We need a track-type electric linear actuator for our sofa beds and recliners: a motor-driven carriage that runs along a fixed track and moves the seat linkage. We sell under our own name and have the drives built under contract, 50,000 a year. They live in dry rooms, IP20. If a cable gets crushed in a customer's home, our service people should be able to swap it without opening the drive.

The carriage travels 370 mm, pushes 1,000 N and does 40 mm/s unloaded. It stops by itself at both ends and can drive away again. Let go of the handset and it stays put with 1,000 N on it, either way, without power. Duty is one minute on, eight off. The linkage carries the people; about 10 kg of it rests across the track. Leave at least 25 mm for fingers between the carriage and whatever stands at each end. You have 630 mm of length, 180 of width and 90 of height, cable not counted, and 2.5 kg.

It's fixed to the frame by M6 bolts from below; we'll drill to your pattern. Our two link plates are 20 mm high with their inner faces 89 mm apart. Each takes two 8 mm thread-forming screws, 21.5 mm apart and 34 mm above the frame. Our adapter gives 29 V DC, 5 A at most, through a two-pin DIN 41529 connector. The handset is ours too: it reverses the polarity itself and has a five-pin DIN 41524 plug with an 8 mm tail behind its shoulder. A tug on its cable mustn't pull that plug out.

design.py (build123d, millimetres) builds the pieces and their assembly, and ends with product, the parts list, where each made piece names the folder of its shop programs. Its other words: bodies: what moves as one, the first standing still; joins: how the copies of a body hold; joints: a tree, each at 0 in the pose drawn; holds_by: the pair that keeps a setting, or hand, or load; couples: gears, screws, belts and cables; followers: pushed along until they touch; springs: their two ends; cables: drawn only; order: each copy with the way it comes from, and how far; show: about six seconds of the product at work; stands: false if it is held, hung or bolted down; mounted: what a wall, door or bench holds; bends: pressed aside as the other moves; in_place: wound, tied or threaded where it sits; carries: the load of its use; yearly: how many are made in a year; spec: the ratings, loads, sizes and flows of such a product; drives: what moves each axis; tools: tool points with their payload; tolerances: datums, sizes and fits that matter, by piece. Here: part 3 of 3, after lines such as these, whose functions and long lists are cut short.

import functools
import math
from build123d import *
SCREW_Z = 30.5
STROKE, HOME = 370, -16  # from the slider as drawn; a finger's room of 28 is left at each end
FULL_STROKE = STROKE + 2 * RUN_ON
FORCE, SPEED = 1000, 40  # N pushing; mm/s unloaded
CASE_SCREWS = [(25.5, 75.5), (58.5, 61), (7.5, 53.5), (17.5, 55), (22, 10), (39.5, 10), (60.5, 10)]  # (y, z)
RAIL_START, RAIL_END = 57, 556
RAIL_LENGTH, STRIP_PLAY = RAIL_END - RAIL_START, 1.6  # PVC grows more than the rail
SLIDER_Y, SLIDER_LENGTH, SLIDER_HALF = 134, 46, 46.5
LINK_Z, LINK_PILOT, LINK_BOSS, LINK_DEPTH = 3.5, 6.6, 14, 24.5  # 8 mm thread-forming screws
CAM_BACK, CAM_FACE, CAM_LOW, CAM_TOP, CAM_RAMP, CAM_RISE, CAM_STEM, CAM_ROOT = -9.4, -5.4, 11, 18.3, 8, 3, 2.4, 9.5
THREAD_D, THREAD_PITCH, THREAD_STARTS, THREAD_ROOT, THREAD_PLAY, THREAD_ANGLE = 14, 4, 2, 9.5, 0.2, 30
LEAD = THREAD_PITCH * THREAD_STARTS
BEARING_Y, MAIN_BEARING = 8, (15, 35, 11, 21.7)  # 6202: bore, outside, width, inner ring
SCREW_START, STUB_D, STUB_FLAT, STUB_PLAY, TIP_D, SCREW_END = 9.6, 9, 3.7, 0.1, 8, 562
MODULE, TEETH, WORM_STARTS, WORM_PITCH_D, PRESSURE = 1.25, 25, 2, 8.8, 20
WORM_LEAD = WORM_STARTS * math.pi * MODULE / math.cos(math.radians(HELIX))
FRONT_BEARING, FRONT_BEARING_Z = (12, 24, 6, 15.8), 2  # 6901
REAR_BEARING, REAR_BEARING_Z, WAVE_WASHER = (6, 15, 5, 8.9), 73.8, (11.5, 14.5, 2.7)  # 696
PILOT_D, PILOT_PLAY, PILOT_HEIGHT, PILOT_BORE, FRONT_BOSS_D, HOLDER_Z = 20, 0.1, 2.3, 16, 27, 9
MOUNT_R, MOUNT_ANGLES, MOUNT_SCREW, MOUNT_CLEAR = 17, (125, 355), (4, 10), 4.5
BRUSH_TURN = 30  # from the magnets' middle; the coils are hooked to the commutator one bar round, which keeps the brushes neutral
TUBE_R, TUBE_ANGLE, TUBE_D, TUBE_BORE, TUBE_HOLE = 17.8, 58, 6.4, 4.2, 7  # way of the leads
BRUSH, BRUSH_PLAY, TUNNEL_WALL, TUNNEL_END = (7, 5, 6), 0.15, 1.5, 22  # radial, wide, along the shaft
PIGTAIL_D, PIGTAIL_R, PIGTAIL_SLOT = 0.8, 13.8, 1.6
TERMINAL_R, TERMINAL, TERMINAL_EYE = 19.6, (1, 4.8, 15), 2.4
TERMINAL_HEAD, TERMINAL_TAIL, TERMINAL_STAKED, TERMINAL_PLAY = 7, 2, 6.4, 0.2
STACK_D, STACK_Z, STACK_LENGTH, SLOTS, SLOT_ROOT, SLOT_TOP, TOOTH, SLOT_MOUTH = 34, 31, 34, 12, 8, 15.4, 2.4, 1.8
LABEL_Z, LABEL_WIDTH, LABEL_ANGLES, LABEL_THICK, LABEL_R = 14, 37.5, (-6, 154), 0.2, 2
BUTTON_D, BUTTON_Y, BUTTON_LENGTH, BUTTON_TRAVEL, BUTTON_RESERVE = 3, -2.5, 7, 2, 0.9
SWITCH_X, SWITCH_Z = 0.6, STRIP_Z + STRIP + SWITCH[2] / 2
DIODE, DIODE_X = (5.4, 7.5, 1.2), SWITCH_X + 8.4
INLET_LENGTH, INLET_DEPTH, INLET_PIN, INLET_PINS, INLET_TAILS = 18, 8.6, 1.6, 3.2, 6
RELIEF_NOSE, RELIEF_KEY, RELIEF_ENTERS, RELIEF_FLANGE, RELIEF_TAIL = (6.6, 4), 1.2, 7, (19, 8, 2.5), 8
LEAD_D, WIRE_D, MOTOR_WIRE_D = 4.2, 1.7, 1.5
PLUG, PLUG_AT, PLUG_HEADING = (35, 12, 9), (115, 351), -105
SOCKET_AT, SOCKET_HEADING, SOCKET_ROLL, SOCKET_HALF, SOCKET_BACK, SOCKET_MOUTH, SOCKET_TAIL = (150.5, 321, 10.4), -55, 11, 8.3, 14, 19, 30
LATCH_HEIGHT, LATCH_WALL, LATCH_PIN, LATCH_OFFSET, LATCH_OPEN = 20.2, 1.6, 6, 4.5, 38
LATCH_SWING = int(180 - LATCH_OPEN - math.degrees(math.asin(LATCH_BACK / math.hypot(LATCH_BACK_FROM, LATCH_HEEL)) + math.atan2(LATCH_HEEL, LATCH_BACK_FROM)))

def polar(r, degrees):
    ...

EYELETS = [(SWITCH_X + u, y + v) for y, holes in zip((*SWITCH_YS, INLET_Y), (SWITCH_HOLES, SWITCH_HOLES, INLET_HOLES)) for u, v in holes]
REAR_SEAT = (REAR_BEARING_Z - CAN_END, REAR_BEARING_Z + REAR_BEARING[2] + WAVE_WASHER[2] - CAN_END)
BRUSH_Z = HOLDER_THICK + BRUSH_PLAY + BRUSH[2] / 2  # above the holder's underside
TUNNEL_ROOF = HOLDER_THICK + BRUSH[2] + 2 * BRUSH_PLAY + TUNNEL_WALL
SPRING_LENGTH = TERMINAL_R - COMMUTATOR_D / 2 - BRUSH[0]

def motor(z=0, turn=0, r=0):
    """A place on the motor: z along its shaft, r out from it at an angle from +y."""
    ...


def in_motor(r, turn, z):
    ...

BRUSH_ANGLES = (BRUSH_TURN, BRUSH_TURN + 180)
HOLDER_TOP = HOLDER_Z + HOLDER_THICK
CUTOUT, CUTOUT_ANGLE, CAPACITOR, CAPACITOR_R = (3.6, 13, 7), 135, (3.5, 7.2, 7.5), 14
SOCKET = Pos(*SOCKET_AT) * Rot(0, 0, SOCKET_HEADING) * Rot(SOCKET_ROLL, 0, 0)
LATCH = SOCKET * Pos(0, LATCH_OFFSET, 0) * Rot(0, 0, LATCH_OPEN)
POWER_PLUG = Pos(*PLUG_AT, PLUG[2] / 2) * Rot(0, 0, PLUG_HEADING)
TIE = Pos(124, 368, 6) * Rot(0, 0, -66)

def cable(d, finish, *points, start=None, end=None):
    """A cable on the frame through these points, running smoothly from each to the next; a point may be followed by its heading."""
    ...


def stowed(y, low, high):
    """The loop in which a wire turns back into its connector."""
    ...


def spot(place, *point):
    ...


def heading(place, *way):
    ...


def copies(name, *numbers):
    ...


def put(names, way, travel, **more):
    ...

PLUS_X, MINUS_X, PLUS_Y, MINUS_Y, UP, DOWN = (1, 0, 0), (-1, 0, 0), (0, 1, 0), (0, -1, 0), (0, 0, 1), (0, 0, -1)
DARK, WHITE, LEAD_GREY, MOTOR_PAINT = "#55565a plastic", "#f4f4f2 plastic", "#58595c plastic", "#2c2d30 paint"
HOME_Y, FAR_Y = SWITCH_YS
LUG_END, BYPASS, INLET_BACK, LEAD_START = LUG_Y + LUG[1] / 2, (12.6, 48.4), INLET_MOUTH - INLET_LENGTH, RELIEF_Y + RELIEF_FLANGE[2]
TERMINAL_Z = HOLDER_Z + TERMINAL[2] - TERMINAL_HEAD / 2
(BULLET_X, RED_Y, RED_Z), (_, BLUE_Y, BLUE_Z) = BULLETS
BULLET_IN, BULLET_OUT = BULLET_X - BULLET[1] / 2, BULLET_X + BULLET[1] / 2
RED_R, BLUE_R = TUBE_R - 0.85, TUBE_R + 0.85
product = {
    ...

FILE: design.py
    "joints": [
        {"name": "stroke", "type": "slide", "on": "frame", "moves": "slider", "at": [0, SLIDER_Y, SCREW_Z], "axis": PLUS_Y, "range": [HOME, HOME + FULL_STROKE]},
        {"name": "lead screw", "type": "hinge", "on": "frame", "moves": "screw", "at": [0, BEARING_Y + MAIN_BEARING[2] / 2, SCREW_Z], "axis": MINUS_Y, "holds_by": ["Brake spring-1", "Brake drum-1"]},
        {"name": "motor", "type": "hinge", "on": "frame", "moves": "rotor", "at": in_motor(0, 0, STACK_Z), "axis": PLUS_X},
        {"name": "home switch", "type": "slide", "on": "frame", "moves": "home button", "at": [CAM_FACE, HOME_Y + BUTTON_Y, SWITCH_Z], "axis": PLUS_X, "range": [0, BUTTON_TRAVEL + BUTTON_RESERVE]},
        {"name": "far switch", "type": "slide", "on": "frame", "moves": "far button", "at": [CAM_FACE, FAR_Y + BUTTON_Y, SWITCH_Z], "axis": PLUS_X, "range": [0, BUTTON_TRAVEL + BUTTON_RESERVE]},
        # Shut, the latch lies on the socket, held by its nubs, and its fork closes over the tail of the handset's plug, which is not part of the drive
        {"name": "latch", "type": "hinge", "on": "frame", "moves": "latch", "at": spot(LATCH, 0, 0, 0), "axis": heading(LATCH, 0, 0, 1), "range": [-LATCH_OPEN, LATCH_SWING], "holds_by": ["Socket latch-1", "Handset socket-1"]},
    ],
    "couples": [
        {"follows": "lead screw", "drive": "stroke", "ratio": 360 / LEAD, "starts": THREAD_STARTS, "between": ["Lead screw-1", "Slider-1"]},
        {"follows": "motor", "drive": "lead screw", "ratio": TEETH / WORM_STARTS, "starts": WORM_STARTS, "between": ["Worm shaft-1", "Worm wheel-1"]},
    ],
    "followers": [
        {"joint": "home switch", "between": ["Switch button-1", "Slider-1"], "toward": -1},
        {"joint": "far switch", "between": ["Switch button-2", "Slider-1"], "toward": -1},
    ],
    "bends": [["Socket latch-1", "Handset socket-1"]],
    # 1,000 N takes 2.2 N m at the wheel, the brake's drag included, and 0.25 N m at the motor, and slows the slider to about 32 mm/s.
    # The brake is the wrap spring. It needs no current, and holds the rated load both ways. Its lost motion, 0.5 mm at the slider, is left out of the couples
    "drives": [{"joint": "stroke", "by": ["Stator magnet-1", "Armature stack-1"], "rated": FORCE, "peak": 1250, "speed": SPEED, "brake": True}],
    "tools": [{"on": "Slider-1", "at": [0, SLIDER_Y, SCREW_Z + LINK_Z], "payload_kg": 10}],
    "springs": [{"copy": f"Brush spring-{n}", "from": ["frame", in_motor(TERMINAL_R, a, HOLDER_Z + BRUSH_Z)], "to": ["frame", in_motor(TERMINAL_R - SPRING_LENGTH, a, HOLDER_Z + BRUSH_Z)]}
                for n, a in enumerate(BRUSH_ANGLES, 1)],
    # One rail: 29 V DC from a separate adapter, 4 A at full load, 5 A at most, in at the power plug.
    # Plug -> supply lead -> handset socket. The handset (not part of the drive) reverses the poles and shorts the motor at rest;
    # letting go of it is the stop. Socket -> motor lead -> keyed plug in the strain relief -> lead socket in the rail.
    # Red core: far switch -> home switch -> connector -> thermal cut-out -> brush. Blue core: past the switches -> connector -> other brush.
    # A diode bridges each switch, the two opposed, so that the motor can leave either end. The capacitor lies across the brushes.
    # There is no driver board, electric brake, encoder or fan. The adapter limits the current; the cut-out guards the winding.
    "cables": [
        cable(LEAD_D, LEAD_GREY, (SWITCH_X, LEAD_START, SWITCH_Z), (SWITCH_X, LEAD_START + RELIEF_TAIL, SWITCH_Z, *PLUS_Y), (7, 589, 44.5), (29, 602, 38.5), (54, 623, 32), (74, 635, 22.5, 0.82, 0.15, -0.55),
              (90.5, 622, 8, 0.2, -0.9, -0.4), (90.5, 588, 3), (86, 544, 2.4), (90, 490, 2.4), (101, 432, 2.4), (113, 389, 3.5), spot(TIE, 0, -LEAD_D / 2, 0), spot(SOCKET, -SOCKET_TAIL, -LEAD_D / 2, 0),
              start=PLUS_Y, end=(*polar(1, SOCKET_HEADING), 0)),
        cable(LEAD_D, LEAD_GREY, spot(POWER_PLUG, 0, 0, 0), (121, 371, 12.5), (131, 418, 8), (140, 475, 2.4),
              *[(122 + 16 * u, 519 + 16 * v, 2.4, -v, u, 0) for u, v in (polar(1, a) for a in range(8, 169, 40))],
              (102.5, 488, 2.4), (102, 458, 2.4), (110.5, 417, 2.4), spot(TIE, 0, LEAD_D / 2, 0), spot(SOCKET, -SOCKET_TAIL, LEAD_D / 2, 0), start=(*polar(-1, PLUG_HEADING), 0), end=(*polar(1, SOCKET_HEADING), 0)),
        cable(WIRE_D, "red plastic", (SWITCH_X - INLET_TAILS / 2, INLET_BACK, SWITCH_Z), (3.3, INLET_BACK - 7.2, SWITCH_Z, 1, -0.25, 0), (DIODE_X, FAR_Y + LUG_END, SWITCH_Z), start=MINUS_Y, end=MINUS_Y),
        cable(WIRE_D, "white plastic", (DIODE_X, FAR_Y - LUG_END, SWITCH_Z), (DIODE_X, HOME_Y + LUG_END, SWITCH_Z)),
        cable(WIRE_D, "red plastic", (DIODE_X, HOME_Y - LUG_END, SWITCH_Z), (DIODE_X, RAIL_START + 8, 47.3), (DIODE_X, 51, 47.4), (5.7, 44, 48.2), (-1.5, RED_Y, 49.2), *stowed(RED_Y, 49.5, RED_Z),
              start=MINUS_Y, end=PLUS_X),
        cable(WIRE_D, "blue plastic", (SWITCH_X + INLET_TAILS / 2, INLET_BACK, SWITCH_Z), (8.1, INLET_BACK - 6.7, 47.4, 1, -0.4, 0.2), (BYPASS[0], FAR_Y + LUG_END + 1, BYPASS[1], *MINUS_Y), (BYPASS[0], FAR_Y, BYPASS[1]), (BYPASS[0], HOME_Y, BYPASS[1]),
              (BYPASS[0], RAIL_START + 8, BYPASS[1]), (BYPASS[0] - 0.3, 54, 48.4), (9, 46.5, 50), (0, BLUE_Y, 52.6), *stowed(BLUE_Y, 53, BLUE_Z), start=MINUS_Y, end=PLUS_X),
        cable(MOTOR_WIRE_D, "red plastic", (BULLET_OUT, RED_Y, RED_Z), in_motor(RED_R, TUBE_ANGLE, -2), in_motor(RED_R, TUBE_ANGLE, 0), in_motor(RED_R, TUBE_ANGLE, HOLDER_TOP),
              in_motor(15, 80, HOLDER_TOP + 5.5), spot(motor(HOLDER_TOP, CUTOUT_ANGLE, MOUNT_R), 0, -CUTOUT[1] / 2, 5), start=PLUS_X),
        cable(MOTOR_WIRE_D, "red plastic", spot(motor(HOLDER_TOP, CUTOUT_ANGLE, MOUNT_R), 0, CUTOUT[1] / 2, CUTOUT[2] - 0.5), in_motor(18.5, 180, TERMINAL_Z),
              spot(motor(TERMINAL_Z + 1, BRUSH_ANGLES[1], TERMINAL_R), 0.5, -TERMINAL_HEAD / 2, 0)),
        cable(MOTOR_WIRE_D, "blue plastic", (BULLET_OUT, BLUE_Y, BLUE_Z), in_motor(BLUE_R, TUBE_ANGLE, -2), in_motor(BLUE_R, TUBE_ANGLE, 0), in_motor(BLUE_R, TUBE_ANGLE, HOLDER_TOP),
              in_motor(TERMINAL_R - 0.3, 54, HOLDER_TOP + 7), spot(motor(TERMINAL_Z + 1, BRUSH_ANGLES[0], TERMINAL_R), 0.5, TERMINAL_HEAD / 2, 0), start=PLUS_X),
        *[cable(0.8, "black plastic", spot(motor(HOLDER_TOP, 270, CAPACITOR_R), 0, way * CAPACITOR[1] / 2, 6), in_motor(16.5, 270 + way * span / 2, TERMINAL_Z - 1),
                in_motor(17, 270 + way * (span - 15), TERMINAL_Z), in_motor(TERMINAL_R, 270 + way * span, TERMINAL_Z)) for way, span in ((1, 90 + BRUSH_TURN), (-1, 90 - BRUSH_TURN))],
        # Each pigtail rises through the slot in its tunnel's roof; its bow pays out as the brush wears
        *[cable(PIGTAIL_D, "copper", in_motor(PIGTAIL_R, a, HOLDER_Z + BRUSH_Z + BRUSH[2] / 2), in_motor(PIGTAIL_R, a, HOLDER_Z + TUNNEL_ROOF + 1), in_motor(PIGTAIL_R + 2.6, a, TERMINAL_Z + 2),
                in_motor(TERMINAL_R, a, TERMINAL_Z), start=PLUS_X) for a in BRUSH_ANGLES],
    ],
    "order": [
        {"group": "brush gear", "steps": [
            {"put": ["Brush holder-1"]},
            put(copies("Brush terminal", 1, 2), PLUS_X, 15),
            # Each brush slides in with its pigtail standing in the slot; the pigtail is then soldered to the terminal's eye
            *[{"put": [f"{name}-{n}"], "path": [[0, *polar(-way, a)], [20, 0, 0]]} for name, way in (("Brush spring", 17), ("Carbon brush", 8)) for n, a in enumerate(BRUSH_ANGLES, 1)],
            put(["Thermal cut-out-1", "Suppression capacitor-1"], PLUS_X, 15)]},
        {"group": "armature", "steps": [
            {"put": ["Worm shaft-1"]},
            # Stack and commutator are pressed on first, and wound on the shaft by the motor's winder
            put(["Commutator-1", "Armature winding-1", "Armature stack-1"], PLUS_X, 75),
            put(["Rear bearing inner ring-1", "Rear bearing outer ring-1"], PLUS_X, 10)]},
        {"group": "stator", "steps": [
            {"put": ["Motor can-1"]},
            put(copies("Stator magnet", 1, 2), PLUS_X, 60)]},
        {"group": "end cap", "steps": [
            {"put": ["Motor rear plate-1"]},
            put("Wave washer-1", MINUS_X, 12)]},
        {"group": "motor", "steps": [
            {"put": ["Motor front plate-1"]},
            put(["Front bearing inner ring-1", "Front bearing outer ring-1"], PLUS_X, 12),  # the seat's rim is then rolled over it
            put("@brush gear", PLUS_X, 15),
            put(copies("Holder screw with thread lock", 1, 2), PLUS_X, 20),
            put("@armature", PLUS_X, 70),  # a fork holds the brushes back
            put("Snap ring-1", MINUS_X, 45),
            put("@stator", PLUS_X, 85),
            put("@end cap", PLUS_X, 15),
            put(copies("Through bolt with thread lock", 1, 2), PLUS_X, 80)]},
        {"group": "switch set", "steps": [
            {"put": ["Switch strip-1"]},
            put(["Limit switch-1", "Switch button-1"], UP, 10),
            put(["Limit switch-2", "Switch button-2"], UP, 10),
            put("Lead socket-1", UP, 10),
            put(copies("Eyelet", *range(1, len(EYELETS) + 1)), UP, 12),
            put(copies("Diode", 1, 2), UP, 10)]},  # all wires are soldered here, on the bench
        {"group": "brake", "steps": [
            {"put": ["Brake drum-1"]},
            put("Brake spring-1", MINUS_Y, 15),  # wound down by its tangs, into the greased drum
            put("Screw hub-1", MINUS_Y, 15)]},  # any lug goes between the tangs
        {"group": "thrust bearing", "steps": [
            {"put": ["Bearing sleeve-1"]},
            put(["Screw bearing inner ring-1", "Screw bearing outer ring-1"], MINUS_Y, 12)]},
        {"group": "spindle", "steps": [
            {"put": ["Lead screw-1"]},
            put("@brake", MINUS_Y, 42),
            put("Worm wheel-1", MINUS_Y, 42),
            put("@thrust bearing", MINUS_Y, 25),
            put("End washer-1", MINUS_Y, 5),
            put("End screw with thread lock-1", MINUS_Y, 20)]},

        {"group": "track", "steps": [
            {"put": ["Rail-1"]},
            put("@switch set", PLUS_Y, RAIL_LENGTH + 5),
            put("Slider-1", MINUS_Y, SLIDER_Y + SLIDER_LENGTH - RAIL_START, aside={"Switch button-1": [BUTTON_TRAVEL + 0.3, 0, 0]}),  # its cam rides over the button
            put("Retaining plate-1", MINUS_Y, 10),
            put(copies("Rail screw", 1, 2, 3), MINUS_Y, 20),
            put("Lower cover-1", PLUS_Y, RAIL_LENGTH + 5),
            put("@spindle", MINUS_Y, SCREW_END - RAIL_START + 10, lead=LEAD, at=[0, 0, SCREW_Z])]},  # thread and tip are greased first
        {"put": ["Gearbox body-1"]},
        put("Frame insert-1", DOWN, 15),
        put("@track", MINUS_X, 70),
        put("@motor", PLUS_X, 50, lead=WORM_LEAD, at=in_motor(0, 0, 0)),  # worm and wheel then get 3 g of lithium grease with PTFE
        put(copies("Motor screw with thread lock", 1, 2), MINUS_X, 45),
        put(copies("Lead connector", 1, 2), MINUS_X, 25),
        {"group": "cover", "steps": [
            {"put": ["Gearbox cover-1"]},
            put("Frame insert-2", DOWN, 15),
            put("Worm bush-1", PLUS_X, 22)]},
        put("@cover", MINUS_X, 30),
        put(copies("Gearbox screw", *range(1, len(CASE_SCREWS) + 1)), MINUS_X, 40),
        {"group": "bracket", "steps": [
            {"put": ["End bracket-1"]},
            put(copies("Frame insert", 3, 4), DOWN, 15)]},
        put("@bracket", PLUS_Y, 20),
        put(copies("Rail screw", 4, 5, 6), PLUS_Y, 30),
        put("Strain relief-1", PLUS_Y, 25),  # the lead plugs in last, and is changed from outside
        put(copies("Strain relief screw", 1, 2), PLUS_Y, 20),
        put(["Handset socket-1", "Power plug-1", "Plug pins-1"], UP, 30),
        put("Socket latch-1", heading(LATCH, *polar(1, 60), 0), 30),
        {"put": ["Cable tie-1"], "in_place": "tied"},
        put("Rating label-1", (0, *polar(1, sum(LABEL_ANGLES) / 2)), 30),
    ],
    "show": [{"move": {"stroke": to}, "seconds": round(way / SPEED, 1), "steady": True} for to, way in ((HOME + FULL_STROKE, HOME + FULL_STROKE), (HOME, FULL_STROKE))],
    "carries": [{"on": ["Slider-1"], "newtons": FORCE, "way": MINUS_Y}],
    "mounted": ["Gearbox body-1", "Gearbox cover-1", "End bracket-1"],
    "stands": False,
    "spec": {"grams": 2100, "volts": 29, "watts": 120, "ip": 20,
             "work": [{"drive": "motor", "by": "motor", "out": "stroke", "travel": STROKE, "newtons": FORCE, "rated": 320}],
             "loads": [{"joint": "stroke", "newtons": FORCE}, {"joint": "lead screw", "newton_metres": 3.2}]},
    "tolerances": {
        "Bearing sleeve": {"general": "ISO 2768-mK", "features": [{"at": [MAIN_BEARING[0] / 2, 0, BEARING_Y + MAIN_BEARING[2] / 2], "size": "js5", "ra": 0.8}]},
        "Worm shaft": {"general": "ISO 2768-mK", "features": [{"at": [bearing[0] / 2, 0, z + bearing[2] / 2], "size": "js5", "ra": 0.8}
                                                              for bearing, z in ((FRONT_BEARING, FRONT_BEARING_Z), (REAR_BEARING, REAR_BEARING_Z))]},
        "Motor front plate": {"general": "ISO 2768-mK", "features": [{"at": [FRONT_BEARING[1] / 2, 0, FRONT_BEARING_Z + FRONT_BEARING[2] / 2], "size": "H7", "ra": 1.6}]},
        "Motor rear plate": {"general": "ISO 2768-mK", "features": [{"at": [REAR_BEARING[1] / 2, 0, sum(REAR_SEAT) / 2], "size": "H7", "ra": 1.6}]},
    },
}
